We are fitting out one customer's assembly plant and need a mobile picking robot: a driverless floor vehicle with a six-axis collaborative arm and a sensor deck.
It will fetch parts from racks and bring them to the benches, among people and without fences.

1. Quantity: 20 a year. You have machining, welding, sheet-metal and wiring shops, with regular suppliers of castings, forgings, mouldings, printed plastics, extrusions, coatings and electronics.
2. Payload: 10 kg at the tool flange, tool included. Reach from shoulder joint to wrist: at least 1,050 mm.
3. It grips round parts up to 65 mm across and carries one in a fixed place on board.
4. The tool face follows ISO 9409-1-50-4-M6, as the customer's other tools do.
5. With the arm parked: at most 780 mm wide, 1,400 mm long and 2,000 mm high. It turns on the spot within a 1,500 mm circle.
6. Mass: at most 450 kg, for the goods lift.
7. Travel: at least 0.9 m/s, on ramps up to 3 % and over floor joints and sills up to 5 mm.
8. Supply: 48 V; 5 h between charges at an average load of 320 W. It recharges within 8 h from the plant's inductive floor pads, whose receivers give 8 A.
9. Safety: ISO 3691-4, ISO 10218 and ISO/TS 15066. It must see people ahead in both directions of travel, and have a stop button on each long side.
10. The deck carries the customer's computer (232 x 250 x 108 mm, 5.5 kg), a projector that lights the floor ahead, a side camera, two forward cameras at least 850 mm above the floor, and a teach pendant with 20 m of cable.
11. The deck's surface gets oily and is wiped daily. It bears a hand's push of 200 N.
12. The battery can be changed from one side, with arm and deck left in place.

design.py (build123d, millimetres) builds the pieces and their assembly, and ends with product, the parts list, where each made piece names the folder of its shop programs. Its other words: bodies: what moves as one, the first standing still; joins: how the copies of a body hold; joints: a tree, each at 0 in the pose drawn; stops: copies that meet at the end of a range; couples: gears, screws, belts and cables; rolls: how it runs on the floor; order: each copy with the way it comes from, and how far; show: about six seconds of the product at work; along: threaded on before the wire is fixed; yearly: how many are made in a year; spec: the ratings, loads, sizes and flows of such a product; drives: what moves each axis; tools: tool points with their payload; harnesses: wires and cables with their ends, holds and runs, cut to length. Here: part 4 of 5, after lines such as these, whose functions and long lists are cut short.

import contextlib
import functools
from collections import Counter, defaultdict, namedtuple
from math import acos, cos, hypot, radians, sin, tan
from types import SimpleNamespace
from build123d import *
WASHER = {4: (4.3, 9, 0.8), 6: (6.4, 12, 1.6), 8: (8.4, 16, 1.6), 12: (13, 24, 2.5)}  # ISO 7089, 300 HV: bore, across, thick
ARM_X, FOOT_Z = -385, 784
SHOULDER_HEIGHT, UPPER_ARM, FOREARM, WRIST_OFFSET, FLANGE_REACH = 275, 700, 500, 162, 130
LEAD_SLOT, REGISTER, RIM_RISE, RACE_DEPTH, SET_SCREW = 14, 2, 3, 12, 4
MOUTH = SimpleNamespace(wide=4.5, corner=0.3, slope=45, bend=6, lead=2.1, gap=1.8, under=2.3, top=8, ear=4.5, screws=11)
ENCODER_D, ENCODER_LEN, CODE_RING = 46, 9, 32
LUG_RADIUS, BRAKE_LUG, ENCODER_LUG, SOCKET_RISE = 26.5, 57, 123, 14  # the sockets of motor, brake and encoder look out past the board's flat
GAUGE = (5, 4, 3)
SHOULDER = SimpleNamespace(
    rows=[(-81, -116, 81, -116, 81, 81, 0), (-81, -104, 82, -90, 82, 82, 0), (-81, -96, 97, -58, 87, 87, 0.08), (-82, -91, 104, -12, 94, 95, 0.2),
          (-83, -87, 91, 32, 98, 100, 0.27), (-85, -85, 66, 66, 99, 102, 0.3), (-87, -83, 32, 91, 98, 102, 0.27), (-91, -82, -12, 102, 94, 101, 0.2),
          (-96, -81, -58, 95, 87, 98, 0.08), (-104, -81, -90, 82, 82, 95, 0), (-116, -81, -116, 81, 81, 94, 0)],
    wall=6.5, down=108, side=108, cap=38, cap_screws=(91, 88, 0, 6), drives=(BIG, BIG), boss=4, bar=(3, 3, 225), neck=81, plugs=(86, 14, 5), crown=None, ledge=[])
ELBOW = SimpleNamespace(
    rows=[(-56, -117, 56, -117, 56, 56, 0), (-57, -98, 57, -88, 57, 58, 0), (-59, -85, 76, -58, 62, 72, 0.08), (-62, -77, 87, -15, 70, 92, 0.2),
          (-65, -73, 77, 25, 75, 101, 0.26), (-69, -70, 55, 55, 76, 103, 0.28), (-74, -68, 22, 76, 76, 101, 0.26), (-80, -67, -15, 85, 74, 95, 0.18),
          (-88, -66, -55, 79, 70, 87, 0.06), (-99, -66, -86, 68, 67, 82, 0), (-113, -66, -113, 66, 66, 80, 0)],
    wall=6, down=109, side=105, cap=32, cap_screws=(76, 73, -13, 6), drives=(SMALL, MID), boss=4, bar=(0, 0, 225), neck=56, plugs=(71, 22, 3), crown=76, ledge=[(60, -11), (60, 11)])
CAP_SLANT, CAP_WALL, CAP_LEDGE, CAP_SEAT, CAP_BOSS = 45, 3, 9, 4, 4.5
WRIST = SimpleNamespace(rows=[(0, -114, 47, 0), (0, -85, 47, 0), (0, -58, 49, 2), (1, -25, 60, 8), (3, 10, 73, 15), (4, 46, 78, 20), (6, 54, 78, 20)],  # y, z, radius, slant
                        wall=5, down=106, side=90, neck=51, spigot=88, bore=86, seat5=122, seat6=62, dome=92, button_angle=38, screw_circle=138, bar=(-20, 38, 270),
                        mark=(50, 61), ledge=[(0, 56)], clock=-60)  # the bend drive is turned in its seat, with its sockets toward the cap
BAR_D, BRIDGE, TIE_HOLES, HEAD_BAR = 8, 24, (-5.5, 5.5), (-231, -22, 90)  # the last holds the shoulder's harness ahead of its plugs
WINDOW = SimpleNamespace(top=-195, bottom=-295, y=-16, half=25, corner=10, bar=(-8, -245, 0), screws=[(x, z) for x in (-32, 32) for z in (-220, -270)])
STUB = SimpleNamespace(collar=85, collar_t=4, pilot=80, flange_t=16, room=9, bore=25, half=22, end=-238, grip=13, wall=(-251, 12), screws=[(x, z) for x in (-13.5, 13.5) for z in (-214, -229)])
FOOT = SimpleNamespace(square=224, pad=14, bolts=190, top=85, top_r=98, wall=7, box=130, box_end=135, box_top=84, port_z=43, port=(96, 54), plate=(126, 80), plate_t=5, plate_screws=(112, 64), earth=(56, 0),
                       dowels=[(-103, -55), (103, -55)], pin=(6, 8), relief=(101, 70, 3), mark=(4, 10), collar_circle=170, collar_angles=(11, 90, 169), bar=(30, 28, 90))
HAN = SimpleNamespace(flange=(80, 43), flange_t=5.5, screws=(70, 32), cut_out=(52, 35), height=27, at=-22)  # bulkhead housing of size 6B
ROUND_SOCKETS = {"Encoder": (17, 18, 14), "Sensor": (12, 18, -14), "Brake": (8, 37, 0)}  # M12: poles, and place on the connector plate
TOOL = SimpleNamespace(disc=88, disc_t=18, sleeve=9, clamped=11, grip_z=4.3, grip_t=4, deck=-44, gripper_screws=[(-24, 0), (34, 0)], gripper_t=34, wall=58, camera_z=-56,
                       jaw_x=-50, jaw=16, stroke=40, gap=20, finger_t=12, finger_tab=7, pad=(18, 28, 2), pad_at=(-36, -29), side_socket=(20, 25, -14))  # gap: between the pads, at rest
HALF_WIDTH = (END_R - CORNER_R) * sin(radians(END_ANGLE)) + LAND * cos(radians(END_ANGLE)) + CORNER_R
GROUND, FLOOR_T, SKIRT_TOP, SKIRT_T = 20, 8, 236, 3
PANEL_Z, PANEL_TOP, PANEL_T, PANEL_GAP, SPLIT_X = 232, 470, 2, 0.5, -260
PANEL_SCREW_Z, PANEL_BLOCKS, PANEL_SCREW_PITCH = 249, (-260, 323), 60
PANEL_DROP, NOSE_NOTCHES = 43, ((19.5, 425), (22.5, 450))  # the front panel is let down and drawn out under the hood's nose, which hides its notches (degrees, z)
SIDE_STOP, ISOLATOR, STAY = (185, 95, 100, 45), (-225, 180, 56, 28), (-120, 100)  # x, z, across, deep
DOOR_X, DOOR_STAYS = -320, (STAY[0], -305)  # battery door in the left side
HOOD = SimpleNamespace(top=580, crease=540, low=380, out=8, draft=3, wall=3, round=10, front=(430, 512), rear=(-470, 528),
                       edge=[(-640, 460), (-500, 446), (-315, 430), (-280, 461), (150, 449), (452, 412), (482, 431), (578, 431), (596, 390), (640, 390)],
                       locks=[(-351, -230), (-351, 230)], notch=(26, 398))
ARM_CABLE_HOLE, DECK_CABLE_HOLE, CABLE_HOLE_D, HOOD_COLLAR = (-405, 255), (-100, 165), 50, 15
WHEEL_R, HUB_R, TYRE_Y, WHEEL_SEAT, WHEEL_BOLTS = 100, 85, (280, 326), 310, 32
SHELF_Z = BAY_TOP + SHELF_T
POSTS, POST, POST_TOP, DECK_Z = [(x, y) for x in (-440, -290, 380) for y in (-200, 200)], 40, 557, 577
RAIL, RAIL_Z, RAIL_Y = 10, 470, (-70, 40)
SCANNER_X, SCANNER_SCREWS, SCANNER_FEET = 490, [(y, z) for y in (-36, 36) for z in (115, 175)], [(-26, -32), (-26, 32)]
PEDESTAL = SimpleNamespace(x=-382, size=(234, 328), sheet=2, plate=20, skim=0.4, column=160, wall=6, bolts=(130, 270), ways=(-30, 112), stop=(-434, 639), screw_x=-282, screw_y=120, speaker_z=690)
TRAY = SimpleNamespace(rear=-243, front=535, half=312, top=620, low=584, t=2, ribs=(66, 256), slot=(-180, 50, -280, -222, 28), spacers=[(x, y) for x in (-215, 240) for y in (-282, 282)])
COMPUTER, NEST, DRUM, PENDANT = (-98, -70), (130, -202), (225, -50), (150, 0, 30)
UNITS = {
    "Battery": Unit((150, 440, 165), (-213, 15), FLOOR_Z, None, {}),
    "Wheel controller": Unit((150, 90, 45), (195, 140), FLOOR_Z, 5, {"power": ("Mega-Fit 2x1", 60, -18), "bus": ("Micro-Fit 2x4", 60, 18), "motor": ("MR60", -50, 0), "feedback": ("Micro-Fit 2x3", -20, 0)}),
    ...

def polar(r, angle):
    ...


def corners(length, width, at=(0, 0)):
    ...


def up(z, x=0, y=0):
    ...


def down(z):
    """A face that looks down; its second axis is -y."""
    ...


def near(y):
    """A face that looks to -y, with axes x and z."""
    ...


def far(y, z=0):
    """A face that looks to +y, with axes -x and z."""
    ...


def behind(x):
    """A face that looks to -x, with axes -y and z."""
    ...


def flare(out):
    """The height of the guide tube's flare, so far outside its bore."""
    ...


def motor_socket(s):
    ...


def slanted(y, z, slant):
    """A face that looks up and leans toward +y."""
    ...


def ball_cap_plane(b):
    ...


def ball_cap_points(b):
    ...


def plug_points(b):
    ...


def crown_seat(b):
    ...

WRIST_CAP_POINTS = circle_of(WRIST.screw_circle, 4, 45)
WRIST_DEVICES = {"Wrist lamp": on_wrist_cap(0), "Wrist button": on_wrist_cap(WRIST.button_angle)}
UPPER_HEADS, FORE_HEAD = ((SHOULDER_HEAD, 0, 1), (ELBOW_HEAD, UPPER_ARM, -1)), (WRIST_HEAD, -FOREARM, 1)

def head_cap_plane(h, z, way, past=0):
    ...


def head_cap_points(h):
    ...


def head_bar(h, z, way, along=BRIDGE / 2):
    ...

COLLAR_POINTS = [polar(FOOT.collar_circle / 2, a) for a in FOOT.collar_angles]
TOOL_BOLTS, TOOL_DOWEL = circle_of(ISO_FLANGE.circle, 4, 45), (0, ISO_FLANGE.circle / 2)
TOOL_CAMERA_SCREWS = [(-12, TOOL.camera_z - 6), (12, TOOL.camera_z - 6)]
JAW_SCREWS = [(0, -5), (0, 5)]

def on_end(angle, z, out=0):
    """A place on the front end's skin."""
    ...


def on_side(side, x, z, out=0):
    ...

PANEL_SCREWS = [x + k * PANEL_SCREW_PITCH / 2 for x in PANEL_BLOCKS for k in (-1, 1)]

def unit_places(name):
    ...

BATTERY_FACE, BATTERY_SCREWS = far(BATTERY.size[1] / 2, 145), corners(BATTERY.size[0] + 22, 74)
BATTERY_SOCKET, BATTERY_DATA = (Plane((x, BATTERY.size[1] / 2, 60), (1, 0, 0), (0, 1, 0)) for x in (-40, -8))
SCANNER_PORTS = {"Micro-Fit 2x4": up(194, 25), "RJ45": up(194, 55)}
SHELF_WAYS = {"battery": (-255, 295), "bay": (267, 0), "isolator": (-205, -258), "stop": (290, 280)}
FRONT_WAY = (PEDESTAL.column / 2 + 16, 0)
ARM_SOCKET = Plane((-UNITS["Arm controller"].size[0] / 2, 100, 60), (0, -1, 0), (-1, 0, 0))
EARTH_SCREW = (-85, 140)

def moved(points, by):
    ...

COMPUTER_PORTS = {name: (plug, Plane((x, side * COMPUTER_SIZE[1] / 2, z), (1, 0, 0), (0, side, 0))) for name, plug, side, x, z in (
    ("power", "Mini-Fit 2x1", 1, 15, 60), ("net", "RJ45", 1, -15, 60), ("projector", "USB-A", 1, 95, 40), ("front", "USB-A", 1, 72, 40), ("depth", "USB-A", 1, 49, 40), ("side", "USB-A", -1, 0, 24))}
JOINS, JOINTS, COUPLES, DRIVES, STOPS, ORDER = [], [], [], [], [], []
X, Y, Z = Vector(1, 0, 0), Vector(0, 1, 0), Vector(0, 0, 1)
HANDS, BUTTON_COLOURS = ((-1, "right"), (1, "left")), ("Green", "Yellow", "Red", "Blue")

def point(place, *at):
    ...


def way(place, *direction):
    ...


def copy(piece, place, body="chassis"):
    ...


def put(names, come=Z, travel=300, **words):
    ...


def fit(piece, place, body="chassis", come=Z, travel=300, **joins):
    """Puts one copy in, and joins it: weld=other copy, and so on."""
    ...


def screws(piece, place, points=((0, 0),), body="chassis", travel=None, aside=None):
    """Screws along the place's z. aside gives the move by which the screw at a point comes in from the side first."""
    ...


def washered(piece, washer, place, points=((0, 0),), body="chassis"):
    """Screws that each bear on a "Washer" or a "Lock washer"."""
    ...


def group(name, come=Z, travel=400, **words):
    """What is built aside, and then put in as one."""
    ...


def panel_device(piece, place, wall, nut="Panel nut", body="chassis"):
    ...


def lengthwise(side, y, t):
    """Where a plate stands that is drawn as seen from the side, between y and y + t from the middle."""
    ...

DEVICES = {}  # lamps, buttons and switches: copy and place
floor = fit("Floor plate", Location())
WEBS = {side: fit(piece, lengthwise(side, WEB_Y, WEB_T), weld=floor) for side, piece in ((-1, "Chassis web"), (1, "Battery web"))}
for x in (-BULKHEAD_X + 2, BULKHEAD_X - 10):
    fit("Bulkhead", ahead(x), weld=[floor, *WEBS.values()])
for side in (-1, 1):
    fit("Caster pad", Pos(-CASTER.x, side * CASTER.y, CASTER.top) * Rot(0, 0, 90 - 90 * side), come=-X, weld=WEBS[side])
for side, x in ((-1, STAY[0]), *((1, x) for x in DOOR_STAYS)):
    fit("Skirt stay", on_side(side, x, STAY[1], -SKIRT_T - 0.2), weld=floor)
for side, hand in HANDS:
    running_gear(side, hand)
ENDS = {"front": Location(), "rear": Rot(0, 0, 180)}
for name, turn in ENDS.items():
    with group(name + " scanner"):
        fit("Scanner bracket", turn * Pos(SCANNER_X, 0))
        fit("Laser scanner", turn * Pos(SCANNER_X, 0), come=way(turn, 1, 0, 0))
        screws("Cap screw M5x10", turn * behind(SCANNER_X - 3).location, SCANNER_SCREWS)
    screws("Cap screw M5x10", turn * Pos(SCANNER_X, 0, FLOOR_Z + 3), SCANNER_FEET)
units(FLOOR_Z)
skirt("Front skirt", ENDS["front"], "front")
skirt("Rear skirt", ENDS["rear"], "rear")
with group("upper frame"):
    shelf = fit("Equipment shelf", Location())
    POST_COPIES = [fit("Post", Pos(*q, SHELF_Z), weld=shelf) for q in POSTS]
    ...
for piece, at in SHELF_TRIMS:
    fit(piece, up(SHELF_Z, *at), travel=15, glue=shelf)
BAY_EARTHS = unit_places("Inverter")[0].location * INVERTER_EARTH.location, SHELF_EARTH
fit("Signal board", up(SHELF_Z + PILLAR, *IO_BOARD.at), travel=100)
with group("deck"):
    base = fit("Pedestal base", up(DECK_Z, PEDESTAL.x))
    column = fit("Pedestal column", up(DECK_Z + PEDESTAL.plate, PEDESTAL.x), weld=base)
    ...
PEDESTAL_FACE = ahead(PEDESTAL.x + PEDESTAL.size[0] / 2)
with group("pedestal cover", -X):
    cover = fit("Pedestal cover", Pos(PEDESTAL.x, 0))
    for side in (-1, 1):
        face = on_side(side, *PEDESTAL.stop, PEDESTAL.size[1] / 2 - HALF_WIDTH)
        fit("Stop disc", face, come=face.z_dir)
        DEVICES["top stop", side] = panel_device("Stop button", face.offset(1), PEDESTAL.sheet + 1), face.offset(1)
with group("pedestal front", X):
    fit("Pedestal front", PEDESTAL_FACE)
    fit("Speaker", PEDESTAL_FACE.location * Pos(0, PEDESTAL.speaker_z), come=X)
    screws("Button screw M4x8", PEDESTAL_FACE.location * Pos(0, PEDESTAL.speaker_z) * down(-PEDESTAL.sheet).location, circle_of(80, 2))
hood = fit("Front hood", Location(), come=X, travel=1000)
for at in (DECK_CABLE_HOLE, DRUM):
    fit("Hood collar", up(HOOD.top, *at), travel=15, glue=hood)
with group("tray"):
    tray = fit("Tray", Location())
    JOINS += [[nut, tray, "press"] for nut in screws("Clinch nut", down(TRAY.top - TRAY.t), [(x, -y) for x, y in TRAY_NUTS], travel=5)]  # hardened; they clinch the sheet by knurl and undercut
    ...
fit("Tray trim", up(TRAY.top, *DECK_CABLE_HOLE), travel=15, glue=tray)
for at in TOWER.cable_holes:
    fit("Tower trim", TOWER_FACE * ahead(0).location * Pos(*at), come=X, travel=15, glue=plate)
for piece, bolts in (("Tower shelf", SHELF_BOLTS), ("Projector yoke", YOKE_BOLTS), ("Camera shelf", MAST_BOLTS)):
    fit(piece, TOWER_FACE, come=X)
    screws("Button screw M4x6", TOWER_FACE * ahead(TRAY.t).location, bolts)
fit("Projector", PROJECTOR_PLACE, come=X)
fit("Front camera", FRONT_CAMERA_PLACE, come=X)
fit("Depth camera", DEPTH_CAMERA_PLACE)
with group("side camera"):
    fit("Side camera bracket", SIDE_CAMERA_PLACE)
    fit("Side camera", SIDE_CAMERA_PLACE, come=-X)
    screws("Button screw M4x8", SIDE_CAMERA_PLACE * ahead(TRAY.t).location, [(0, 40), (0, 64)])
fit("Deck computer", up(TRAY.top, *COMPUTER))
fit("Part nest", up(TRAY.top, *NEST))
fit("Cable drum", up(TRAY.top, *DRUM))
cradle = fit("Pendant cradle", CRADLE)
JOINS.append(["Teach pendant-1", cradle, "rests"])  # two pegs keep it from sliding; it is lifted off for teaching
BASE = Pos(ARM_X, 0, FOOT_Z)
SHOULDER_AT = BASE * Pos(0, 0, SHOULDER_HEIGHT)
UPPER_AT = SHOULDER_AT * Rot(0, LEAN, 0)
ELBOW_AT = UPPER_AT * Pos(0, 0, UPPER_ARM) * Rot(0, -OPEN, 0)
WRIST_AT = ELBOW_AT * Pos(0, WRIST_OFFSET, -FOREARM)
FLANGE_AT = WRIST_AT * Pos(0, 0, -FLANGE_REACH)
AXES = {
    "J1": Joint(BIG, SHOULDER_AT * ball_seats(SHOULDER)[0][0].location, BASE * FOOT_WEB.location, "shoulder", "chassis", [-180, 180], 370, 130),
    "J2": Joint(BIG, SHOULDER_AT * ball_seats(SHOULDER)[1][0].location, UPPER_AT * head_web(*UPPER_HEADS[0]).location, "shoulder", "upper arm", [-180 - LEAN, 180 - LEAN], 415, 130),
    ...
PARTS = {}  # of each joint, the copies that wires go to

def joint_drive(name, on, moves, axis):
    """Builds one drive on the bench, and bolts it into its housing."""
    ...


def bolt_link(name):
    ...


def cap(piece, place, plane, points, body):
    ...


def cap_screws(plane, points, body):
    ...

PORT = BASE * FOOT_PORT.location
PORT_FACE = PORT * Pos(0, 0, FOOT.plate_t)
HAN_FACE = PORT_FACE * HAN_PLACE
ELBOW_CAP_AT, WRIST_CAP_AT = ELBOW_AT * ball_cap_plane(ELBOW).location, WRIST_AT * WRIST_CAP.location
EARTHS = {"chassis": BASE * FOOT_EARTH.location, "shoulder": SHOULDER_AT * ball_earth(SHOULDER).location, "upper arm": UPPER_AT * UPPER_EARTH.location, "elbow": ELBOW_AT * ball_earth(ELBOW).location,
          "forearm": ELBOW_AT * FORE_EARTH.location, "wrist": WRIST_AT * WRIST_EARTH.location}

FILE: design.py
with group("arm"):
    fit("Shoulder housing", SHOULDER_AT, "shoulder")
    screws("Button screw M3x6", SHOULDER_AT * near(-SHOULDER.side).location, plug_points(SHOULDER), "shoulder")
    joint_drive("J1", "chassis", "shoulder", Z)
    joint_drive("J2", "shoulder", "upper arm", Y)
    fit("Arm foot", BASE, come=-Z, travel=50)
    bolt_link("J1")
    fit("Upper arm", UPPER_AT, "upper arm", -Y, 120)
    bolt_link("J2")
    with group("elbow", Y, 120):
        fit("Elbow housing", ELBOW_AT, "elbow")
        screws("Button screw M3x6", ELBOW_AT * near(-ELBOW.side).location, plug_points(ELBOW), "elbow")
        screws("Button screw M3x6", ELBOW_AT * down(-ELBOW.down).location, ELBOW.ledge, "elbow")
        joint_drive("J3", "upper arm", "elbow", -Y)
        joint_drive("J4", "elbow", "forearm", way(ELBOW_AT, 0, 0, -1))
        fit("Forearm stub", ELBOW_AT, "forearm", way(ELBOW_AT, 0, 0, -1), 30)
        bolt_link("J4")
        fit("Forearm", ELBOW_AT, "forearm", way(ELBOW_AT, 0, 0, -1), 150)
        washered("Cap screw M6x25", "Washer", ELBOW_AT * near(WINDOW.y - STUB.grip).location, STUB.screws, "forearm")  # straight in through the service window
        with group("wrist", Y, 120):
            fit("Wrist housing", WRIST_AT, "wrist")
            screws("Button screw M3x6", WRIST_AT * near(-WRIST.side).location, WRIST.ledge, "wrist")
            joint_drive("J5", "forearm", "wrist", -Y)
            joint_drive("J6", "wrist", "flange", -Z)
            flange = fit("Tool flange", FLANGE_AT, "flange", -Z, 40)
            bolt_link("J6")
        bolt_link("J5")
    bolt_link("J3")
    for body, place in EARTHS.items():
        washered("Button screw M3x8", "Lock washer", place, body=body)
    with group("connector plate", Y, 30):
        fit("Connector plate", PORT)
        for name, (_, *at) in ROUND_SOCKETS.items():
            fit(name + " socket", PORT * Pos(*at), come=-Y, travel=30)
            fit("Small panel nut", PORT_FACE * Pos(*at, 3), come=Y, travel=20)
        fit("Base socket", HAN_FACE, come=Y, travel=30)
        screws("Button screw M4x10", HAN_FACE * Pos(0, 0, HAN.flange_t), corners(*HAN.screws))
    screws("Cap screw M4x12", PORT_FACE, corners(*FOOT.plate_screws))
    washered("Cap screw M4x12", "Lock washer", PORT_FACE, [FOOT.earth])
    fit("Cable grip", FLANGE_AT * Pos(0, 0, TOOL.grip_z), "flange", -Z, 20, press=flange)
    fit("Dowel 6x16", FLANGE_AT * Pos(*TOOL_DOWEL, -7), "flange", -Z, 20, press=flange)  # m6 in H7, drawn at nominal size
    GRIPPER_AT = FLANGE_AT * Pos(0, 0, TOOL.deck)
    with group("tool carrier", -Z, 30):
        carrier = fit("Tool carrier", FLANGE_AT, "flange")
        JOINS += [[insert, carrier, "press"] for insert in screws("Insert M4x6", GRIPPER_AT * down(0).location, TOOL.gripper_screws, "flange")]  # melted in by their knurl
        JOINS += [[sleeve, carrier, "glue"] for sleeve in screws("Screw sleeve", FLANGE_AT * Pos(0, 0, -TOOL.clamped), TOOL_BOLTS, "flange", 15)]
        fit("Tool camera", FLANGE_AT * Pos(TOOL.wall, 0, TOOL.camera_z), "flange", X, 30)
        screws("Cap screw M4x12", FLANGE_AT * behind(TOOL.wall - 6).location, TOOL_CAMERA_SCREWS, "flange")
    screws("Washer M6", FLANGE_AT * down(-TOOL.clamped).location, TOOL_BOLTS, "flange", 40)
    screws("Cap screw M6x20", FLANGE_AT * down(-TOOL.clamped - WASHER[6][2]).location, TOOL_BOLTS, "flange", 45)
    JAWS = {hand + " jaw": GRIPPER_AT * Pos(TOOL.jaw_x, side * (TOOL.gap + TOOL.jaw) / 2, -TOOL.gripper_t / 2) for side, hand in HANDS}
    gripper, *jaws = put([copy("Gripper", GRIPPER_AT, "flange"), *(copy("Gripper jaw", place, name) for name, place in JAWS.items())], -Z, 60)
    screws("Cap screw M4x40", GRIPPER_AT * down(-TOOL.gripper_t).location, TOOL.gripper_screws, "flange")
    for (name, place), jaw, inward, face in zip(JAWS.items(), jaws, (Y, -Y), (far(TOOL.finger_t / 2), near(-TOOL.finger_t / 2))):
        finger = fit("Gripper finger", place * Pos(-5, 0), name, -X, 30)
        fit("Finger pad", place * Pos(TOOL.pad_at[0] - 5, 0, TOOL.pad_at[1]) * face.location, name, inward, 10, glue=finger)
        screws("Cap screw M4x12", place * behind(-5 - TOOL.finger_tab).location, JAW_SCREWS, name, 8, lambda x, y: [inward * -30])
        JOINTS.append({"name": name, "type": "slide", "on": "flange", "moves": name, "at": place.position, "axis": inward, "range": [TOOL.gap / 2 - TOOL.stroke, TOOL.gap / 2]})
        DRIVES.append({"joint": name, "by": [gripper, jaw], "rated": 140, "peak": 140, "speed": 60, "brake": True})
    cap("Shoulder cap", SHOULDER_AT, SHOULDER_AT * ball_cap_plane(SHOULDER).location, ball_cap_points(SHOULDER), "shoulder")
    with group("elbow cap", way(ELBOW_CAP_AT, 0, 0, 1), 60):
        shell = fit("Elbow cap", ELBOW_AT, "elbow")
        fit("Blanking plug", ELBOW_AT * crown_seat(ELBOW).location, "elbow", way(ELBOW_CAP_AT, 0, 0, 1), 20, press=shell)
    cap_screws(ELBOW_CAP_AT, ball_cap_points(ELBOW), "elbow")
    with group("wrist cap", way(WRIST_CAP_AT, 0, 0, 1), 60):
        fit("Wrist cap", WRIST_CAP_AT, "wrist")
        for piece, seat in WRIST_DEVICES.items():
            panel_device(piece, Plane(WRIST_CAP_AT * seat.location), CAP_BOSS, "Small panel nut", "wrist")
    cap_screws(WRIST_CAP_AT, WRIST_CAP_POINTS, "wrist")
    for piece, frame, head, body in (("Large head cap", UPPER_AT, UPPER_HEADS[0], "upper arm"), ("Middle head cap", UPPER_AT, UPPER_HEADS[1], "upper arm"), ("Small head cap", ELBOW_AT, FORE_HEAD, "forearm")):
        place = frame * head_cap_plane(*head).location
        cap(piece, place, place, head_cap_points(head[0]), body)
    cap("Forearm cover", ELBOW_AT, ELBOW_AT * near(WINDOW.y).location, WINDOW.screws, "forearm")
    for turn in ENDS.values():
        put(copy("Foot collar", BASE * turn), way(turn, 0, 1, 0), 120)
        screws("Cap screw M4x12", BASE * turn * Pos(0, 0, FOOT.top + CAP_SEAT), COLLAR_POINTS, travel=45, aside=lambda x, y: [way(turn, x, y, 0)])
screws("Washer M12", BASE * Pos(0, 0, FOOT.pad), corners(FOOT.bolts, FOOT.bolts), travel=10, aside=lambda x, y: [Vector(x, y)])
screws("Cap screw M12x35", BASE * Pos(0, 0, FOOT.pad + WASHER[12][2]), corners(FOOT.bolts, FOOT.bolts), aside=lambda x, y: [Vector(x, y)])
washered("Cap screw M5x10", "Lock washer", BASE, [EARTH_SCREW])
fit("Base plug", HAN_FACE * Pos(0, 0, HAN.height), come=Y, travel=30)

# The battery and the skin come last, so that each opens by itself
BATTERY_AT = unit_places("Battery")[0].location
fit("Battery", BATTERY_AT, come=Y, travel=560)
screws("Cap screw M6x12", BATTERY_AT * BATTERY_FACE.offset(3).location, BATTERY_SCREWS)
put(copy("Front panel", Location()), path=[-Z * PANEL_DROP, X * 1000])
fit("Rear panel", Location(), come=-X, travel=500)
for side in (-1, 1):
    screws("Button screw M6x10", on_side(side, 0, PANEL_SCREW_Z, PANEL_GAP + PANEL_T), [(-side * x, 0) for x in PANEL_SCREWS])
fit("Rear hood", Location(), come=-X, travel=500)
screws("Hood washer", up(HOOD.top), HOOD.locks, travel=20)
screws("Button screw M8x14", up(HOOD.top + 1.5), HOOD.locks)
put(copy("Battery door", lengthwise(1, HALF_WIDTH - SKIRT_T, SKIRT_T)), path=[-Z * (SKIRT_TOP - PANEL_Z + 1), Y * 40])
for x in DOOR_STAYS:
    screws("Button screw M6x10", on_side(1, x, STAY[1]))


# ---------------------------------------------------------------- wiring
# Rails:
#   48 V, 40 A: battery, isolator, power unit (fuses, two contactors). Behind the contactors: both wheel controllers (10 A each, 20 A for 2 s, fuses 20 A) and the brake chopper.
#     Ahead of them: the inverter (22 A, fuse 30 A) and the converter (5 A); converter and chopper are fused at 10 A.
#     The charging receiver (8 A, fuse 10 A) joins BAT+, on the battery's side of the isolator, which so cuts both sources off the machine.
#     The battery's BMS reports charge, current and temperature to the vehicle computer on a CAN bus of its own, which goes on to the receiver. That works only while the BMS closes its enable contact.
#     Arm and wheels work in turn: 27 A while the arm works, 27 A on the move, and 47 A for 2 s, which the battery's slow fuse bears.
#   230 V, 4.5 A: inverter to arm controller, whose six amplifiers drive the motors J1 to J6. Only phases and earth share the arm cable and its connector.
#     Earth goes from the inverter to the frame, by the arm cable to the foot and each casting, each with a screw of its own, and from the foot to the pedestal.
#   12 V from the arm controller, by the encoder cable: six multi-turn absolute encoders, which keep the angles without power.
#     Each has a screened pair of its own to its amplifier, which carries both its supply and its data.
#   12 V twice, by the sensor cable: two separate torque channels. Each has two opposite spokes of every sensor, half of every joint board and a screened RS-485 bus;
#     the controller compares them. The same cable has the tool's line: 24 V (fused at 1 A) and RS-485 for gripper and tool camera.
#   24 V, by the brake cable: six brakes of 0.3 A. The controller switches both poles, and reads each coil's current back.
#   24 V, 12 A from the converter, in four outputs fused at 3 A: vehicle computer with signal board; safety controller with the wheel controllers' logic and brakes; deck computer; scanners.
#   Each wheel controller drives its motor and brake and reads its encoder. The signal board drives lamps and sounder and reads the buttons.
#   The vehicle computer finds its way by both scanners' data, over Ethernet. Cameras and projector hang on the deck computer's USB ports; the radio is fed over its network cable.
# Safety controller, each function in two channels:
#   Emergency stop: the four buttons on the vehicle and the pendant's lie in one loop. Arm and wheels brake to rest and lose their torque, and both contactors drop; all controllers stay on.
#     It is reset by hand, with the second contact of the rear blue button.
#   Protective stop: someone in a scanner's field stops the wheels, with the contactors closed. The vehicle goes on by itself 2 s after the field is clear.
#   Fields: from both wheels' encoder signals it picks each scanner's set for standing, docking, turning or full speed.
#   Interlock: it frees the arm only while both wheels stand, and the wheels only while the arm controller reports the arm parked.
HARNESSES = []

FREE_LENGTHS = {  # of each harness's runs, in their order
    "Shoulder": [115, 270, 240, 85, 70, 70, 88, 115, 88, 115, 75, 55, 65, 80, 115, 80, 115, 44, 44, 55, 55, 55, 50, 55, 55, 52],
    "Elbow": [578, 258, 255, 70, 70, 60, 85, 110, 85, 110, 60, 60, 65, 85, 105, 85, 105, 85, 48, 35, 60, 39, 65, 60, 60, 45, 41, 40],
    "Wrist": [360, 35, 188, 105, 75, 70, 95, 115, 115, 115, 100, 50, 60, 49, 95, 115, 43, 41, 45, 43, 43],
    "Brake socket lead": [45], "Encoder socket lead": [55, 42], "Sensor socket lead": [55, 42],
    "J1 torque 1": [29, 5, 224, 58], "J1 gauge link 1": [125], "J1 torque 2": [29, 5, 224, 58], "J1 gauge link 2": [135],
    "J2 torque 1": [29, 5, 214, 58], "J2 gauge link 1": [125], "J2 torque 2": [29, 5, 219, 58], "J2 gauge link 2": [135],
    "J3 torque 1": [21, 5, 196, 54], "J3 gauge link 1": [100], "J3 torque 2": [21, 5, 199, 54], "J3 gauge link 2": [105],
    "J4 torque 1": [13, 5, 196, 70], "J4 gauge link 1": [70], "J4 torque 2": [13, 5, 196, 60], "J4 gauge link 2": [75],
    "J5 torque 1": [13, 5, 197, 85], "J5 gauge link 1": [70], "J5 torque 2": [13, 5, 197, 105], "J5 gauge link 2": [75],
    "J6 torque 1": [13, 5, 188, 55], "J6 gauge link 1": [70], "J6 torque 2": [13, 5, 188, 55], "J6 gauge link 2": [75],
    "Wrist cap": [48, 90, 85],
    "Tool camera": [85],
    "Arm cable": [720],
    "Encoder cable": [660],
    "Sensor cable": [625],
    "Brake cable": [660],
    "Earth lead": [90],
    "Battery cable": [635, 185],
    "Isolator lead": [430, 135],
    "front right stop lead": [165, 120], "rear right stop lead": [205], "front left stop lead": [165, 120], "rear left stop lead": [205],
    "front skirt lead": [95, 220, 148, 180, 210, 100, 75, 100, 135],
    "rear skirt lead": [80, 220, 148, 210, 180, 100, 75, 100, 135],
    "sounder lead": [215],
    "Inverter cable": [155],
    "Frame earth": [135],
    "Mains cable": [205, 250],
    "Power loom": [165, 170, 215, 155, 310, 220, 190, 150, 160],
    "Control loom": [110, 145, 155, 145, 225, 190, 195, 200, 210, 95, 565, 470, 180, 135, 400, 220, 495, 470, 235, 260, 245, 260, 410, 195, 155, 150, 155, 160, 125, 150, 160, 475,
                     185, 90, 105, 280, 110, 85],
    "right wheel motor": [205], "right wheel feedback": [240], "left wheel motor": [205], "left wheel feedback": [240],
    "Front scanner network": [225, 135, 135, 135, 135, 410],
    "Rear scanner network": [305],
    "Safety network": [185],
    "Arm network": [470],
    "Radio network": [235],
    "Deck network": [700],
    "Pendant feed": [435],
    "Pendant lead": [370],
    "Side camera": [185],
    "projector USB": [145, 95, 635],
    "front USB": [175, 95, 600],
    "depth USB": [200, 95, 785],
}


def harness(name, after, ends, runs, holds=None, **conductors):
    """A run is its first end or hold, the points that it is led by, its last end or hold, and its cover."""
    laid = [{"via": [first, length, *points, last], **({"cover": cover} if cover else {})} for (first, *points, last, cover), length in zip(runs, FREE_LENGTHS.get(name) or [0] * len(runs), strict=True)]
    HARNESSES.append({"name": name, "after": after, "ends": ends, "holds": holds or {}, "runs": laid, **conductors})


def end(on, by, place, at=(0, 0, 0), out=(0, 0, 1), row=(1, 0, 0), **words):
    return {"on": on, "by": by, "at": point(place, *at), "out": way(place, *out).normalized(), "row": way(place, *row), **words}


def plug(unit, name, k=0):
    u = UNITS[unit]
    by, x, y = u.sockets[name]
    return end(f"{unit}-{k + 1}", by, unit_places(unit)[k], (x, y, u.size[2] + 3), keyed="labelled, and by the reach of its branch")


def tie(on, at, along, place=Location()):
    return {"tie": on, "at": point(place, *at), "along": way(place, *along).normalized()}


def chain(net, pins, wire, amps):
    """Wires that go from pin to pin."""
    return [[net, a, b, wire, amps] for a, b in zip(pins, pins[1:])]


def straight(cores, size, a="a", b="b"):
    """Wires between like pins of the ends a and b; a core is its net, colour and amps."""
    return [[net, f"{a}.{k}", f"{b}.{k}", f"{size} {colour}", amps] for k, (net, colour, amps) in enumerate(cores, 1)]


def multicore(kind, d, cores, a="a", b="b", first=(1, 1)):
    """A cable whose cores go to neighbouring pins, from the first pin of each end."""
    return [{"kind": kind, "d": d, "from": a, "to": b, "cores": [[net, str(first[0] + k), str(first[1] + k), colour, amps] for k, (net, colour, amps) in enumerate(cores)]}]


def patch(name, after, a, b, points, kind, d, **words):
    harness(name, after, {"a": a, "b": b}, [("a", *points, "b", None)], cables=[{"kind": kind, "d": d, "from": "a", "to": "b", **words}])


# Arm: shoulder, elbow and wrist each have a harness, with plug pairs between them: in the foot, under the upper arm's lower cap and behind the forearm's cover.
# Each is laid into its housing through the cap's opening, so that no branch, plug or lug passes a bore. Its two trunk ends go out through one guide tube each,
# with their crimped contacts bare and staggered, and get their housings and earth lugs there. To change a drive, only that one end is drawn back.
# The fine-stranded wires lie loose and greased in the guide tubes, where they twist. The ties on the cast bars are closed with each joint in the middle of its range.
PHASES = [(name, phase, colour, size, amps) for name, size, amps in zip(AXES, (20, 20, 22, 24, 24, 24), (4.2, 4.2, 2.5, 1.1, 1.1, 1.1)) for phase, colour in zip("UVW", ("brown", "orange", "grey"))]
SIGNAL_CABLE, ENCODER_CABLE = ("4x0.08 screened FEP robot cable", 2.1), ("2x0.08 screened FEP robot cable", 1.8)
ARM_WIRED = "@connector plate"


def line(name, volts, amps):
    """The cores of a supply and a twisted data pair."""
    return [(f"+{volts}V_{name}", "red", amps), ("GND", "black", amps), ("A_" + name, "white", 0.03), ("B_" + name, "green", 0.03)]


TOOL_LINE = line("TOOL", 24, 0.7)
BASE_CORES = {"Encoder": [(f"{net}_{name}", colour, 0.08) for name in AXES for net, colour in (("A", "white"), ("B", "green"))],
              "Sensor": [*line("1", 12, 0.15), *line("2", 12, 0.15), *TOOL_LINE],
              "Brake": [*(("BRAKE_" + name, "violet", 0.3) for name in AXES), *((f"RETURN_{k}", "blue", 0.9) for k in (1, 2))]}


def through_tube(name):
    """The way through a joint's guide tube, from the board to the torque sensor."""
    j = AXES[name]
    return [point(j.seat, 0, 0, z) for z in (j.drive.brake_end - ENCODER_LEN - 4, j.drive.barrel_end, 0, j.drive.face / 2, j.drive.face)]


def on_bar(casting, place, bar, bundle):
    """A tie through the two holes of a cast bar, which the bundle crosses."""
    y, z = polar((BAR_D + bundle) / 2 + 0.3, bar[2])
    return tie(casting + "-1", (0, bar[0] + y, bar[1] + z), (0, -z, y), place)


def screened(cores, name):
    return [*cores, ("SCREEN_" + name, "grey", 0)]


def inline(by, at, out, mates, row=X, **words):
    """Half of a plug pair."""
    return {"by": by, "at": at, "out": out, "row": row, "mates": mates, "keyed": "labelled, and by the reach of its branch", **words}


# Where the harnesses part: the body, the ties before and behind the plug pairs, and their place, whose z points on toward the tool
PARTINGS = [("chassis", None, "foot", BASE * near(80).location * Pos(0, FOOT.port_z)), ("upper arm", "head", "low", UPPER_AT * slanted(-250, 26, 30).location),
            ("forearm", "fore", "bridge", ELBOW_AT * down(WINDOW.bottom + 7).location)]
PAIR_PITCH = 8


def arm_harnesses():
    """Section 0 is the leads of the foot's round sockets; 1 to 3 are shoulder, elbow and wrist."""
    sections, contacts = defaultdict(lambda: SimpleNamespace(ends={}, runs=[], wires=[], cables=[])), Counter()
    shoulder, elbow, wrist = (sections[name] for name in ("Shoulder", "Elbow", "Wrist"))
    holds = {"foot": on_bar("Arm foot", BASE, FOOT.bar, 10.5), "shoulder": on_bar("Shoulder housing", SHOULDER_AT, SHOULDER.bar, 11), "head": on_bar("Upper arm", UPPER_AT, HEAD_BAR, 9),
             **{key: on_bar("Upper arm", UPPER_AT, head_bar(*head), 9) for key, head in zip(("low", "high"), UPPER_HEADS)},
             "elbow": on_bar("Elbow housing", ELBOW_AT, ELBOW.bar, 9.5), "fore": on_bar("Forearm", ELBOW_AT, WINDOW.bar, 7.5), "bridge": on_bar("Forearm", ELBOW_AT, head_bar(*FORE_HEAD), 7.5),
             "wrist": on_bar("Wrist housing", WRIST_AT, WRIST.bar, 8), "flange": {"by": "Cable grip-1", "at": point(FLANGE_AT, 0, 0, TOOL.grip_z + TOOL.grip_t / 2), "along": Z}}

    def title(n, kind):
        return (kind + " socket lead", "Shoulder", "Elbow", "Wrist")[n]

    def past(hold, side=1):
        """A point just behind a housing's tie, where trunk and branches leave it, or just before it."""
        return holds[hold]["at"] + holds[hold]["along"] * 10 * side * (-1 if hold == "shoulder" else 1)

    def lengths(kind, start, finish, count):
        """Parts a wire or cable at each plug pair of its kind, where it takes the next free contacts. start and finish: section, end, first pin."""
        first, a, pin = start
        for n in range(first, finish[0]):
            free = contacts[n, kind] + 1
            contacts[n, kind] += count
            yield sections[title(n, kind)], a, pin, kind + " out", free
            a, pin = kind + " in", free
        yield sections[title(finish[0], kind)], a, pin, *finish[1:]

    def wire(kind, net, start, finish, size, amps):
        for section, a, i, b, k in lengths(kind, start, finish, 1):
            section.wires.append([net, f"{a}.{i}", f"{b}.{k}", size, amps])

    def cable(kind, size, cores, start, finish):
        for section, a, i, b, k in lengths(kind, start, finish, len(cores)):
            section.cables += multicore(*size, cores[:-1] if a in ROUND_SOCKETS else cores, a, b, (i, k))
            if a in ROUND_SOCKETS:  # the screens are earthed here alone, by drain wires to the socket's shell
                section.wires.append([cores[-1][0], f"shell.{len(section.wires) + 1}", f"{b}.{k + len(cores) - 1}", "AWG28 PTFE flex grey", 0])

    service_loop = [point(FLANGE_AT, *polar(7, 90 * k), -5 - 3 * k) for k in range(7)]
    shoulder.ends["base"] = end("Connector plate-1", "heavy-duty 24", HAN_FACE, (0, 0, -FOOT.plate_t), (0, 0, -1), drawn="Base socket-1", amps=10, fitted_in_place=True)
    shoulder.runs += [("base", "foot", None), ("foot", *through_tube("J1")[::-1], past("shoulder", -1), "shoulder", None), ("shoulder", past("shoulder"), *through_tube("J2"), "head", None)]
    elbow.runs += [("low", "high", "braid"), ("high", point(UPPER_AT, 0, -202, UPPER_ARM - 25), *through_tube("J3")[::-1], past("elbow", -1), "elbow", None),
                   ("elbow", past("elbow"), *through_tube("J4"), "fore", None)]
    wrist.ends |= {"jacket": {"by": "strip", "body": "wrist", "at": point(WRIST_AT, 0, 14, 28), "along": Y}, "tool": end("Gripper-1", "JST GH 4", GRIPPER_AT)}
    wrist.runs += [("bridge", point(ELBOW_AT, 0, -23, 56 - FOREARM), point(ELBOW_AT, 0, -36, 16 - FOREARM), *through_tube("J5")[::-1], past("wrist", -1), "wrist", None), ("wrist", "jacket", None),
                   ("jacket", point(WRIST_AT, 0, 32, 26), point(WRIST_AT, 0, 20, 15), *through_tube("J6"), "flange", None), ("flange", *service_loop, "tool", None)]
    for k, (name, phase, colour, size, amps) in enumerate(PHASES):
        wire("Motor", name + phase, (1, "base", k + 1), (k // 6 + 1, name + " motor", k % 3 + 1), f"AWG{size} PTFE flex 600 V {colour}", amps)
    for k, (name, j) in enumerate(AXES.items()):
        s, parts, n, before = j.drive, PARTS[name], k // 2 + 1, (k + 1) // 2  # the sections of this joint and of the one before it
        section = sections[j.housing.title()]
        plugs = {"motor": end(parts.stator, "Micro-Fit 1x3", j.seat, motor_socket(s), (0, 0, -1)),
                 "brake": end(parts.brake, "JST PH 2", j.seat * Rot(0, 0, BRAKE_LUG), (LUG_RADIUS, 0, s.brake_end - SOCKET_RISE), (0, 0, -1), (0, 1, 0)),
                 "encoder": end(parts.encoder, "JST GH 4", j.seat * Rot(0, 0, ENCODER_LUG), (LUG_RADIUS, 0, s.brake_end - SOCKET_RISE), (0, 0, -1), (0, 1, 0)),
                 **{f"bus in {c}": {"board": parts.board, "ref": f"J{c}"} for c in (1, 2)},
                 **{f"bus out {c}": {"board": parts.board, "ref": f"J{c + 5}"} for c in (1, 2) if name != "J6"}}
        for key, words in plugs.items():
            section.ends[f"{name} {key}"] = words | {"keyed": "labelled"}
            turn = past(j.housing, -1.4 if k % 2 else 1.4) + X * (10 if "1" in key else -10)  # a bus passes the tie once more between the two boards
            clear = [holds[j.housing]["at"] + Vector(22, -8, -8)] if "1" in key and j.housing != "wrist" else []  # wide of the other joint's guide tube
            section.runs.append((j.housing, turn if "bus" in key else past(j.housing), *clear, f"{name} {key}", None))
        for pin, contact in ((1, k), (2, len(AXES) + k // 3)):
            net, colour, _ = BASE_CORES["Brake"][contact]
            start = (0, "Brake", contact + 1) if pin == 1 or k % 3 == 0 else (before, f"J{k} brake", 2)
            wire("Brake", net, start, (n, name + " brake", pin), f"AWG28 PTFE flex 600 V {colour}", 0.3 * (1 if pin == 1 else 3 - k % 3))
        cable("Encoder", ENCODER_CABLE, screened(BASE_CORES["Encoder"][2 * k:2 * k + 2], name), (0, "Encoder", 2 * k + 1), (n, name + " encoder", 1))
        for c in (1, 2):
            start = (before, f"J{k} bus out {c}", 1) if k else (0, "Sensor", 4 * c - 3)
            cable("Sensor", SIGNAL_CABLE, screened(line(str(c), 12, 0.15), str(c)), start, (n, f"{name} bus in {c}", 1))
    cable("Sensor", ("4x0.14 screened FEP robot cable", 2.8), screened(TOOL_LINE, "TOOL"), (0, "Sensor", 9), (3, "jacket", 1))
    wrist.wires += straight(TOOL_LINE, "AWG26 PTFE flex", "jacket", "tool")
    last = 1, "base", "PE"
    for (body, place), hold, n in zip(EARTHS.items(), ("foot", "shoulder", "low", "elbow", "fore", "wrist"), (1, 1, 2, 2, 2, 3)):
        section, lug = sections[title(n, "Motor")], body + " earth"
        section.ends[lug] = end(holds[hold]["tie"], "ring M3", place, out={"upper arm": (-1, 0, 0), "wrist": (0, 1, 0)}.get(body, (0, -1, 0)), row=(0, 0, 1), fitted_in_place=hold != body)
        section.runs.append((hold, lug, None))
        wire("Motor", "PE", last, (n, lug, 1), "AWG20 PTFE flex green-yellow", 0)
        last = n, lug, 1
    for (n, kind), count in contacts.items():
        inner, outer = sections[title(n, kind)], sections[title(n + 1, kind)]
        by = f"{'Micro-Fit' if kind == 'Motor' else 'DF11'} 2x{(count + 1) // 2}"
        body, first, second, place = PARTINGS[n]
        if n:
            at = point(place, PAIR_PITCH * (["Motor", *ROUND_SOCKETS].index(kind) - 1.5), 0, 0)
        else:
            poles, u, v = ROUND_SOCKETS[kind]
            inner.ends[kind] = end("Connector plate-1", f"M12 {poles}", PORT, (u, v, -12), (0, 0, -1), drawn=kind + " socket-1")
            at = point(place, -0.6 * u, 0.8 * v, 0)
            if inner.cables:
                inner.ends["shell"] = end(kind + " socket-1", "solder", PORT, (u - 8.2, v, -3), (0, 0, -1), (0, 1, 0), pitch=0.9)
                inner.runs.append(("shell", kind + " out", None))
        for section, key, hold, side, mate in ((inner, kind + " out", first or kind, -1, f"{title(n + 1, kind)}.{kind} in"), (outer, kind + " in", second, 1, f"{title(n, kind)}.{kind} out")):
            section.ends[key] = inline(by, at, way(place, 0, 0, side), mate, way(place, 0, 1, 0) if n else X, body=body, fitted_in_place=hold != kind)
            section.runs.append((hold, key, None))
    for name, section in sections.items():
        used = {key: holds[key] for run in section.runs for key in (run[0], run[-2]) if key in holds}
        harness(name, ARM_WIRED, section.ends, section.runs, used, wires=section.wires, cables=section.cables)


BARS = {"shoulder": ("Shoulder housing-1", SHOULDER_AT, SHOULDER.bar), "elbow": ("Elbow housing-1", ELBOW_AT, ELBOW.bar), "wrist": ("Wrist housing-1", WRIST_AT, WRIST.bar)}


def torque_channel(name, n):
    """Two opposite gauges and their lead, which is clamped in the guide tube's mouth and tied to the cast bar, so that it twists between these."""
    j, parts = AXES[name], PARTS[name]
    s, spoke, (casting, frame, (bar_y, bar_z, _)) = j.drive, parts.floor * Rot(0, 0, 90 * n - 90), BARS[j.housing]
    wall, length = s.tube / 2 - 2.7, s.face - RIM_RISE - s.brake_end + ENCODER_LEN + 4
    outward, upward = polar(1, MOUTH.slope)
    grip, slope = point(spoke, s.cable_bore / 2 + 2.5, 0, flare(2.5) + MOUTH.gap / 2 / outward), way(spoke, outward, 0, upward)
    ends = {"first": end(parts.gauges[n - 1], "solder", spoke, (s.waist - GAUGE[0] / 2, 0, 2), (-1, 0, 0.9), (0, 1, 0), pitch=0.8),
            "jacket": {"by": "strip", "body": j.link, "at": grip + slope * 6, "along": slope},
            "link": end(parts.gauges[n - 1], "solder", spoke, (s.waist, GAUGE[1] / 2, 1.5), (0, 1, 0), pitch=1),
            "second": end(parts.gauges[n + 1], "solder", spoke, (-s.waist, GAUGE[1] / 2, 1.5), (0, 1, 0), (-1, 0, 0), pitch=1),
            "board": {"board": parts.board, "ref": f"J{n + 2}", "keyed": "labelled"}}
    axis = way(j.seat, 0, 0, 1)
    bar = X if abs(axis.Z) > 0.5 else -X
    across, rise = (1, 2 * n - 3) if name == "J6" else (2 * n - 3, 1)  # the wrist's bar lies to one side of J6
    beside = point(frame, 0, bar_y, bar_z) - bar * 16 + (bar.cross(axis) * across - axis * 0.6 * rise).normalized() * 5.8
    holds = {"tube": {"by": parts.clamp, "at": grip, "along": slope}, "bar": tie(casting, beside, bar)}
    half_turn = [point(spoke, *polar(s.waist + 3.6 * n - 5.4, a), z) for a, z in ((45, 2.5), (90, GAUGE[2] + 1.5), (135, 2.5))]
    cores = [(f"+3V3_{n}", "red", 0.01), ("GND", "black", 0.01), (f"OPPOSITE_{n}", "green", 0.001), (f"SPOKE_{n}", "white", 0.001)]
    harness(f"{name} torque {n}", f"@{name} sensor", {key: ends[key] for key in ("first", "jacket", "board")},
            [("first", "jacket", None), ("jacket", "tube", None), ("tube", point(spoke, wall, 0, -length / 2), point(spoke, wall, 0, -length), "bar", None), ("bar", "board", None)], holds,
            wires=straight(cores, "AWG28 PTFE flex", "first", "jacket"), cables=multicore(*SIGNAL_CABLE, cores, "jacket", "board"))
    harness(f"{name} gauge link {n}", parts.gauges[0], {"a": ends["link"], "b": ends["second"]}, [("a", *half_turn, "b", "twisted")], wires=straight(cores[:3], "AWG32 PTFE"))


arm_harnesses()
for name in AXES:
    for n in (1, 2):
        torque_channel(name, n)
harness("Wrist cap", ARM_WIRED, {"board": {"board": PARTS["J6"].board, "ref": "J5"},
                                    **{piece: end(piece + "-1", "JST PH 2", WRIST_CAP_AT * seat.location, (0, 0, -20), (0, 0, -1), keyed="labelled") for piece, seat in WRIST_DEVICES.items()}},
        [("board", "fork", "twisted"), *(("fork", piece, "twisted") for piece in WRIST_DEVICES)], {"fork": {"at": point(WRIST_AT, -28, 18, 45), "along": Z}},
        wires=[*chain("+3V3_1", ["board.1", "Wrist lamp.1", "Wrist button.1"], "AWG28 red", 0.01), ["LAMP", "board.2", "Wrist lamp.2", "AWG28 green", 0.01], ["KEY", "board.3", "Wrist button.2", "AWG28 grey", 0.01]])
harness("Tool camera", "Gripper-1", {"a": end("Tool camera-1", "lead", FLANGE_AT, (TOOL.wall + 14, 25, TOOL.camera_z), (0, 1, 0), pitch=1), "b": end("Gripper-1", "JST GH 4", GRIPPER_AT, TOOL.side_socket, (0, 1, 0))},
        [("a", point(FLANGE_AT, 46, 52, TOOL.camera_z), "b", None)], cables=multicore("4x0.14 sensor cable", 3, line("TOOL", 24, 0.15)))


def numbered(cores):
    return [[net, str(k), str(k), colour, amps] for k, (net, colour, amps) in enumerate(cores, 1)]


patch("Arm cable", "Base plug-1", end("Base socket-1", "heavy-duty 24", HAN_FACE, (0, 0, HAN.height + 60), drawn="Base plug-1", amps=10),
      end("Arm controller-1", "M40 19", unit_places("Arm controller")[0].location * ARM_SOCKET.location, (0, 0, 14)),
      [(ARM_X + 8, 310, 745), *((ARM_CABLE_HOLE[0] + 12, ARM_CABLE_HOLE[1], z) for z in (DECK_Z, 400))], "19x0.75 screened robot cable", 15,
      cores=[*numbered((name + phase, colour, amps) for name, phase, colour, _, amps in PHASES), ["PE", "PE", "PE", "green-yellow", 0]])
for k, (name, (poles, u, v)) in enumerate(ROUND_SOCKETS.items()):
    x, y = ARM_CABLE_HOLE[0] - 3 - 8 * k, ARM_CABLE_HOLE[1] + 2
    patch(name + " cable", "Base plug-1", end(name + " socket-1", f"M12 {poles}", PORT, (u, v, 12)), plug("Arm controller", name),
          [(ARM_X - u, 262 + v, 760), (x, y, DECK_Z), (-330, 280 - 18 * k, 500 - 12 * k)], f"{poles}x0.14 screened cable, twisted pairs", 7, cores=numbered(BASE_CORES[name]))
harness("Earth lead", "Base plug-1", {"a": end("Pedestal top-1", "ring M5", BASE, (*EARTH_SCREW, 0), (0, 1, 0), (0, 0, 1)),
                                      "b": end("Connector plate-1", "ring M4", PORT_FACE, (*FOOT.earth, 0), (1, 0, 0), (0, 0, 1))},
        [("a", point(BASE, -90, 172, 30), "b", None)], wires=[["PE", "a.1", "b.1", "2.5 mm2 green-yellow", 0]])

# Vehicle: the looms hang under the rails, and drop to the units.
BAY_WIRED = "@pedestal cover"


def under_rail(k, x, bundle):
    return tie(LONG_RAILS[k], (x, RAIL_Y[k], RAIL_Z - (RAIL + bundle) / 2 - 0.3), X)


def under_cross_rail(k, y, bundle):
    return tie(CROSS_RAILS[k], (POSTS[2 + 2 * k][0], y, RAIL_Z - (RAIL + bundle) / 2 - 0.3), Y)


def terminals(device, out=(0, 0, -1), at=(0, 0, -30), row=(1, 0, 0), pitch=4):
    name, place = DEVICES[device]
    return end(name, "screw", place, at, out, row, pitch=pitch, after=name)


# What sits in a skirt or a cover has its lead screwed on at the bench, and meets the control loom at a plug pair: its kind, its place, and the way that the loom leaves it.
# Those of the pedestal hang under the deck plate, behind the rear hood; the others stand over the skirts, behind the panels.
COVER_PAIRS = {**{f"front {hand} stop": ("Micro-Fit 2x2", (SHELF_WAYS["stop"][0], side * SHELF_WAYS["stop"][1], SHELF_Z + 35), Z) for side, hand in HANDS},
               **{f"rear {hand} stop": ("Micro-Fit 2x2", (-350, side * 150, 490), X) for side, hand in HANDS}, "sounder": ("Micro-Fit 2x1", (PEDESTAL.x + FRONT_WAY[0] + 10, 5, 525), -Z),
               "front skirt": ("Micro-Fit 2x4", (515, -195, 290), Z), "rear skirt": ("Micro-Fit 2x5", (-530, 195, 290), Z)}


def loom_half(name):
    by, at, out = COVER_PAIRS[name]
    return inline(by, at, out, name + " lead.b", Y)


def lead_half(name):
    by, at, out = COVER_PAIRS[name]
    return inline(by, at, -out, "Control loom." + name, Y)


def stop_wires(links):
    return straight([(f"stop {n}{link}", "yellow", 0.05) for n in (1, 2) for link in links], "AWG24")


def twisted_pair(nets, a, b, first):
    return multicore("2x0.14 twisted pair", 2.4, [(nets[0], "white", 0.05), (nets[1], "green", 0.05)], a, b, first)


def skirt_cores(k):
    """In the order of the signal board's sockets."""
    return [("+24V", "red", 0.1), ("LEFT", "orange", 0.05), ("RIGHT", "violet", 0.05), ("GND", "black", 0.01), *((f"KEY{4 * k + n}", "grey", 0.01) for n in range(1, 5))]


SOUNDER_CORES, RESET = [("+24V", "red", 0.13), ("SOUND", "blue", 0.13)], ("reset 1", "reset 2")


def skirt_lead(k, name, turn):
    def along_skirt(angle):
        return point(turn * on_end(angle, SKIRT_TOP - 16, -SKIRT_T - 3.2).location)

    ends, bench = {key: terminals((name, key)) for key in ("right lamp", "left lamp", *BUTTON_COLOURS)}, DEVICES[name, BUTTON_COLOURS[-1]][0]
    holds = {f"skirt {n}": {"by": "tape", "on": name.title() + " skirt-1", "at": along_skirt(angle), "along": Z if n == 1 else way(turn, *polar(1, angle + 90), 0), "after": bench}
             for n, angle in enumerate((-18, 0, 14), 1)}
    first = [key for key in ends if ends[key]["at"].Y * holds["skirt 1"]["at"].Y > 0]  # those on the plug pair's side
    runs = [("b", "skirt 1", "sleeve"), ("skirt 1", "skirt 2", "sleeve"), ("skirt 2", "skirt 3", "sleeve"), *(("skirt 1" if key in first else "skirt 3", key, None) for key in ends)]
    users = [["right lamp.1", "left lamp.1"], ["left lamp.2"], ["right lamp.2"], [colour + ".1" for colour in BUTTON_COLOURS], *([colour + ".2"] for colour in BUTTON_COLOURS)]
    wires = [w for pin, ((net, colour, amps), pins) in enumerate(zip(skirt_cores(k), users), 1) for w in chain(net, [f"b.{pin}", *pins], "AWG24 " + colour, amps)]
    harness(name + " skirt lead", "@upper frame", {"b": lead_half(name + " skirt"), **ends}, runs, holds, wires=wires, cables=twisted_pair(RESET, "b", "Blue", (9, 3)) if name == "rear" else [])


harness("Battery cable", BAY_WIRED, {"a": end("Battery-1", "SB50", BATTERY_AT * BATTERY_SOCKET.location, (0, 0, 3), after="Battery-1", keyed="by its colour"), "b": plug("Power unit", "in")},
        [("a", (SHELF_WAYS["battery"][0], 302, 140), (SHELF_WAYS["battery"][0], 302, 320), (-250, 130, RAIL_Z), "rail", "braid"), ("rail", "b", "braid")],
        {"rail": tie(LONG_RAILS[1], (-185, RAIL_Y[1], RAIL_Z + RAIL / 2 + 6.8), X)}, wires=straight([("BAT+", "red", 27), ("0V", "black", 27)], "10 mm2 flex"))
harness("Isolator lead", BAY_WIRED, {"a": terminals("isolator", pitch=8), "b": plug("Power unit", "isolator")},
        [("a", (*SHELF_WAYS["isolator"], SHELF_Z), (-255, -150, 420), "rail", "braid"), ("rail", "b", "braid")], {"rail": under_rail(0, -185, 13)},
        wires=straight([("BAT+", "red", 27), ("+48V", "red", 27)], "10 mm2 flex"))
for side, hand in HANDS:
    harness(f"front {hand} stop lead", "@upper frame", {"a": terminals(("side stop", side), (-side, 0, 0), (-10 * side, 0, -22), (0, 0, 1), 3), "b": lead_half(f"front {hand} stop")},
            [("a", (255, side * 272, 105), "skirt", "sleeve"), ("skirt", "b", "sleeve")],
            {"skirt": {"by": "tape", "on": "Front skirt-1", "at": (SHELF_WAYS["stop"][0], side * (HALF_WIDTH - SKIRT_T - 2.3), 165), "along": Z, "after": DEVICES["side stop", side][0]}},
            wires=stop_wires("bc" if side < 0 else "cd"))
    harness(f"rear {hand} stop lead", BAY_WIRED, {"a": terminals(("top stop", side)), "b": lead_half(f"rear {hand} stop")},
            [("a", (PEDESTAL.x + PEDESTAL.ways[0], side * PEDESTAL.ways[1], DECK_Z), "b", "sleeve")], wires=stop_wires("ab" if side < 0 else "de"))
for k, (name, turn) in enumerate(ENDS.items()):
    skirt_lead(k, name, turn)
harness("sounder lead", BAY_WIRED, {"a": end("Speaker-1", "screw", PEDESTAL_FACE, (0, PEDESTAL.speaker_z, 0), (0, 0, -1), pitch=4, after="Speaker-1"), "b": lead_half("sounder")},
        [("a", (PEDESTAL.x + FRONT_WAY[0], 45, 655), (PEDESTAL.x + FRONT_WAY[0], 0, DECK_Z), "b", "sleeve")], wires=straight(SOUNDER_CORES, "AWG24"))
harness("Inverter cable", BAY_WIRED, {"a": plug("Power unit", "inverter"), "b": plug("Inverter", "in")}, [("a", (-62, -135, 410), "b", None)],
        wires=straight([("+48V", "red", 22), ("0V", "black", 22)], "6 mm2 flex"))
harness("Frame earth", BAY_WIRED, {key: end(on, "ring M5", place, out=X, row=Z) for key, on, place in zip("ab", ("Inverter-1", "Equipment shelf-1"), BAY_EARTHS)},
        [("a", "b", None)], wires=[["PE", "a.1", "b.1", "4 mm2 flex green-yellow", 0]])
# Both ends lock; the inverter's is the male C14
harness("Mains cable", BAY_WIRED, {"a": plug("Inverter", "out"), "b": plug("Arm controller", "mains")}, [("a", "rail", None), ("rail", (170, RAIL_Y[1] - 20, RAIL_Z + 20), "b", None)],
        {"rail": tie(LONG_RAILS[0], (115, RAIL_Y[0], RAIL_Z + 9), X)},
        cables=[{"kind": "3x1.0 mains cable", "d": 7, "from": "a", "to": "b", "cores": [["L", "1", "1", "brown", 4.5], ["N", "2", "2", "blue", 4.5], ["PE", "3", "3", "green-yellow", 0]]}])


def power_loom():
    loads = {"converter": plug("Converter", "in"), "right": plug("Wheel controller", "power"), "left": plug("Wheel controller", "power", 1), "chopper": plug("Brake resistor", "in")}
    ends = {"unit": plug("Power unit", "out"), "charge": plug("Power unit", "charge"), "charger": plug("Charging receiver", "out"), **loads}
    holds = {"first": under_rail(0, 30, 14), "second": under_rail(0, 180, 13), "bay": {"at": (*SHELF_WAYS["bay"], 215), "along": Z}}
    runs = [("unit", "first", "braid"), ("charge", "first", None), ("first", "converter", None), ("first", "second", "braid"), ("second", "bay", "braid"),
            *(("bay", name, None) for name in ("right", "left", "charger", "chopper"))]
    wires = [[f"{net} {name}", f"unit.{k + len(loads) * row}", f"{name}.{row + 1}", ("AWG12 silicone " if amps > 8 else "AWG16 ") + colour, amps] for k, (name, amps) in enumerate(zip(loads, (5, 10, 10, 2)), 1)
             for row, (net, colour) in enumerate((("+48V", "red"), ("0V", "black")))]
    wires += [["BAT+", "charge.1", "charger.1", "AWG16 orange", 8], ["0V", "charge.2", "charger.2", "AWG16 black", 8]]  # orange: live with the isolator open
    harness("Power loom", BAY_WIRED, ends, runs, holds, wires=wires)


def control_loom():
    ends = {"converter": plug("Converter", "out"), "computer": plug("Vehicle computer", "io"), "safety": plug("Safety controller", "io"), "stops": plug("Safety controller", "stops"),
            "safety supply": plug("Safety controller", "power"), "fields": plug("Safety controller", "scanners"), "contactors": plug("Power unit", "coil"), "arm": plug("Arm controller", "safety"),
            "right drive": plug("Wheel controller", "bus"), "left drive": plug("Wheel controller", "bus", 1), "deck": computer_port("power"),
            "battery": end("Battery-1", "Micro-Fit 2x4", BATTERY_AT * BATTERY_DATA.location, (0, 0, 3), after="Battery-1", keyed="by the reach of its branch"),
            "charger": plug("Charging receiver", "bus"), **{name: loom_half(name) for name in COVER_PAIRS},
            **{key: {"board": "Signal board-1", "ref": ref, "keyed": "labelled"} for key, ref in (("board", "J1"), ("front", "J2"), ("rear", "J3"), ("sound", "J4"))}}
    holds = {**{f"rail {k}": under_rail(1, x, 14) for k, x in enumerate((-235, -130, 10, 160, 300), 1)},
             **{f"{name} {hand}": under_cross_rail(k, side * 110, 7) for k, name in enumerate(("rear", "front")) for side, hand in HANDS}}
    runs = [*((f"rail {k}", f"rail {k + 1}", "braid") for k in range(1, 5)),
            *(("rail 1", key, "tape") for key in ("computer", "safety", "fields", "stops", "safety supply")),
            ("rail 1", "sounder", "sleeve"), ("rail 1", (-268, 130, 420), *((SHELF_WAYS["battery"][0] + 18, 290, z) for z in (270, 140)), "battery", None),
            ("rail 4", (SHELF_WAYS["bay"][0], -60, SHELF_Z), "charger", None),
            ("rail 2", "contactors", None), ("rail 2", "arm", None), ("rail 2", (*moved([DECK_CABLE_HOLE], (10, 0))[0], HOOD.top), (-105, 150, 665), "deck", "sleeve"), ("rail 3", "converter", "tape"),
            *(("rail 4", (SHELF_WAYS["bay"][0], side * 140 + 18, SHELF_Z), hand + " drive", "twisted") for side, hand in HANDS),
            *(("rail 5", key, "tape") for key in ("board", "front", "rear", "sound"))]
    wires, cables = straight(SOUNDER_CORES, "AWG24", "sound", "sounder"), []

    def pair(nets, a, b, first):
        cables.extend(twisted_pair(nets, a, b, first))

    def control_cable(nets, a, b, first):
        cores = [(net, colour, 0.25 if b == "contactors" else 0.05) for net, colour in zip(nets, ("white", "brown", "green", "yellow", "grey", "pink", "blue"))]
        cables.extend(multicore(f"{len(nets)}x0.14 control cable", 3.2 if len(nets) < 5 else 4.5, cores, a, b, first))

    for k, (name, turn) in enumerate(ENDS.items()):
        rail = ("rail 5", "rail 1")[k]
        ends[name + " scanner"] = end(f"Laser scanner-{k + 1}", "Micro-Fit 2x4", turn * Pos(SCANNER_X, 0) * SCANNER_PORTS["Micro-Fit 2x4"].location, (0, 0, 3), keyed="by the reach of its branch")
        runs.append((rail, point(turn, 470, 0, 400), name + " scanner", "sleeve"))
        control_cable([f"{name} {net}" for net in ("field 1", "field 2", "set A1", "set A2", "set B1", "set B2")], name + " scanner", "fields", (3, 6 * k + 1))
        for side, hand in HANDS:
            post, cross, stop = (4, 0)[k] + (side > 0), f"{name} {hand}", f"{name} {hand} stop"
            runs.append((rail, cross, "braid"))
            if side * COVER_PAIRS[name + " skirt"][1][1] > 0:
                holds[cross + " post"] = tie(POST_COPIES[post], (POSTS[post][0] + (1 - 2 * k) * (POST / 2 + 3), POSTS[post][1] - side * 8, 370), Z)
                runs += [(cross, holds[cross + " post"]["at"] + Vector(0, -side * 30, 70), cross + " post", "braid"), (cross + " post", name + " skirt", "braid")]
            if name == "front":
                holds[hand + " post"] = tie(POST_COPIES[post], (POSTS[post][0] - POST / 2 - 3, POSTS[post][1], 380), Z)
                runs += [(cross, hand + " post", "sleeve"), (hand + " post", stop, "sleeve")]
            else:
                runs.append((cross, stop, "sleeve"))
        wires += straight(skirt_cores(k), "AWG24", name, name + " skirt")
    for output, (users, size, amps) in enumerate(((["computer", "board"], 22, 1.4), (["safety supply", "right drive", "left drive"], 22, 1.9), (["deck"], 18, 2.5), (["front scanner", "rear scanner"], 22, 0.5)), 1):
        for row, (net, colour) in enumerate((("+24V", "red"), ("GND", "black"))):
            wires += chain(net, [f"converter.{output + 4 * row}", *(f"{user}.{row + 1}" for user in users)], f"AWG{size} {colour}", amps)
    pair(("A", "B"), "computer", "board", (3, 3))
    pair(RESET, "safety", "rear skirt", (18, 9))
    for a, b, first in (("computer", "battery", (7, 1)), ("battery", "charger", (4, 1))):
        cables += multicore("3x0.14 twisted CAN cable", 3.2, [("BMS CANH", "white", 0.05), ("BMS CANL", "green", 0.05), ("BMS GND", "brown", 0.05)], a, b, first)
    pair(("charge enable 1", "charge enable 2"), "battery", "charger", (7, 4))
    for nets, source, first, pin in ((("CANH", "CANL"), "computer", 5, 3), (("safe stop 1", "safe stop 2"), "safety", 12, 5)):
        pair(nets, source, "right drive", (first, pin))
        pair(nets, "right drive", "left drive", (pin, pin))
    for k, (_, hand) in enumerate(HANDS):
        pair((hand + " speed A", hand + " speed B"), hand + " drive", "safety", (7, 14 + 2 * k))
    control_cable([f"contactors {n}" for n in range(1, 5)], "safety", "contactors", (1, 1))
    control_cable([*(f"arm {net} {n}" for net in ("stop", "free", "parked") for n in (1, 2)), "GND"], "safety", "arm", (5, 5))
    for n in (1, 2):  # pins 1 to 4 of the arm controller are the contacts of the pendant's stop button
        buttons = [*(place + " stop" for place in ("rear right", "front right", "front left", "rear left")), "arm"]
        loop = [f"stops.{n}", *(f"{button}.{2 * n - pin}" for button in buttons for pin in (1, 0)), f"stops.{n + 2}"]
        wires += [[f"stop {n}{link}", a, b, "AWG24 yellow", 0.05] for link, a, b in zip("abcdef", loop[::2], loop[1::2])]
    harness("Control loom", BAY_WIRED, ends, runs, holds, wires=wires, cables=cables)


def computer_port(name):
    by, place = COMPUTER_PORTS[name]
    return end("Deck computer-1", by, Pos(*COMPUTER, TRAY.top) * place.location, (0, 0, 3), keyed="any port of its kind will do")


power_loom()
control_loom()
for k, (side, hand) in enumerate(HANDS):
    for name, y, kind, d, cores in (("motor", 76, "3x2.5 flex motor cable", 8.5, [(phase, colour, 10) for phase, colour in zip("UVW", ("brown", "orange", "grey"))]),
                                    ("feedback", 54, "6x0.25 screened robot cable", 5.5, [("BRAKE+", "red", 0.4), ("BRAKE-", "blue", 0.4), *line("WHEEL", 5, 0.1)])):
        patch(f"{hand} wheel {name}", "Brake resistor-1", end(f"Gearmotor-{k + 1}", "lead", Pos(15, side * y, WHEEL_R + 43), out=X, row=Y, pitch=2.4), plug("Wheel controller", name, k),
              [(100, side * (y + 28), 165)], kind, d, cores=numbered(cores))
NETWORK = "Cat6 patch cable", 5
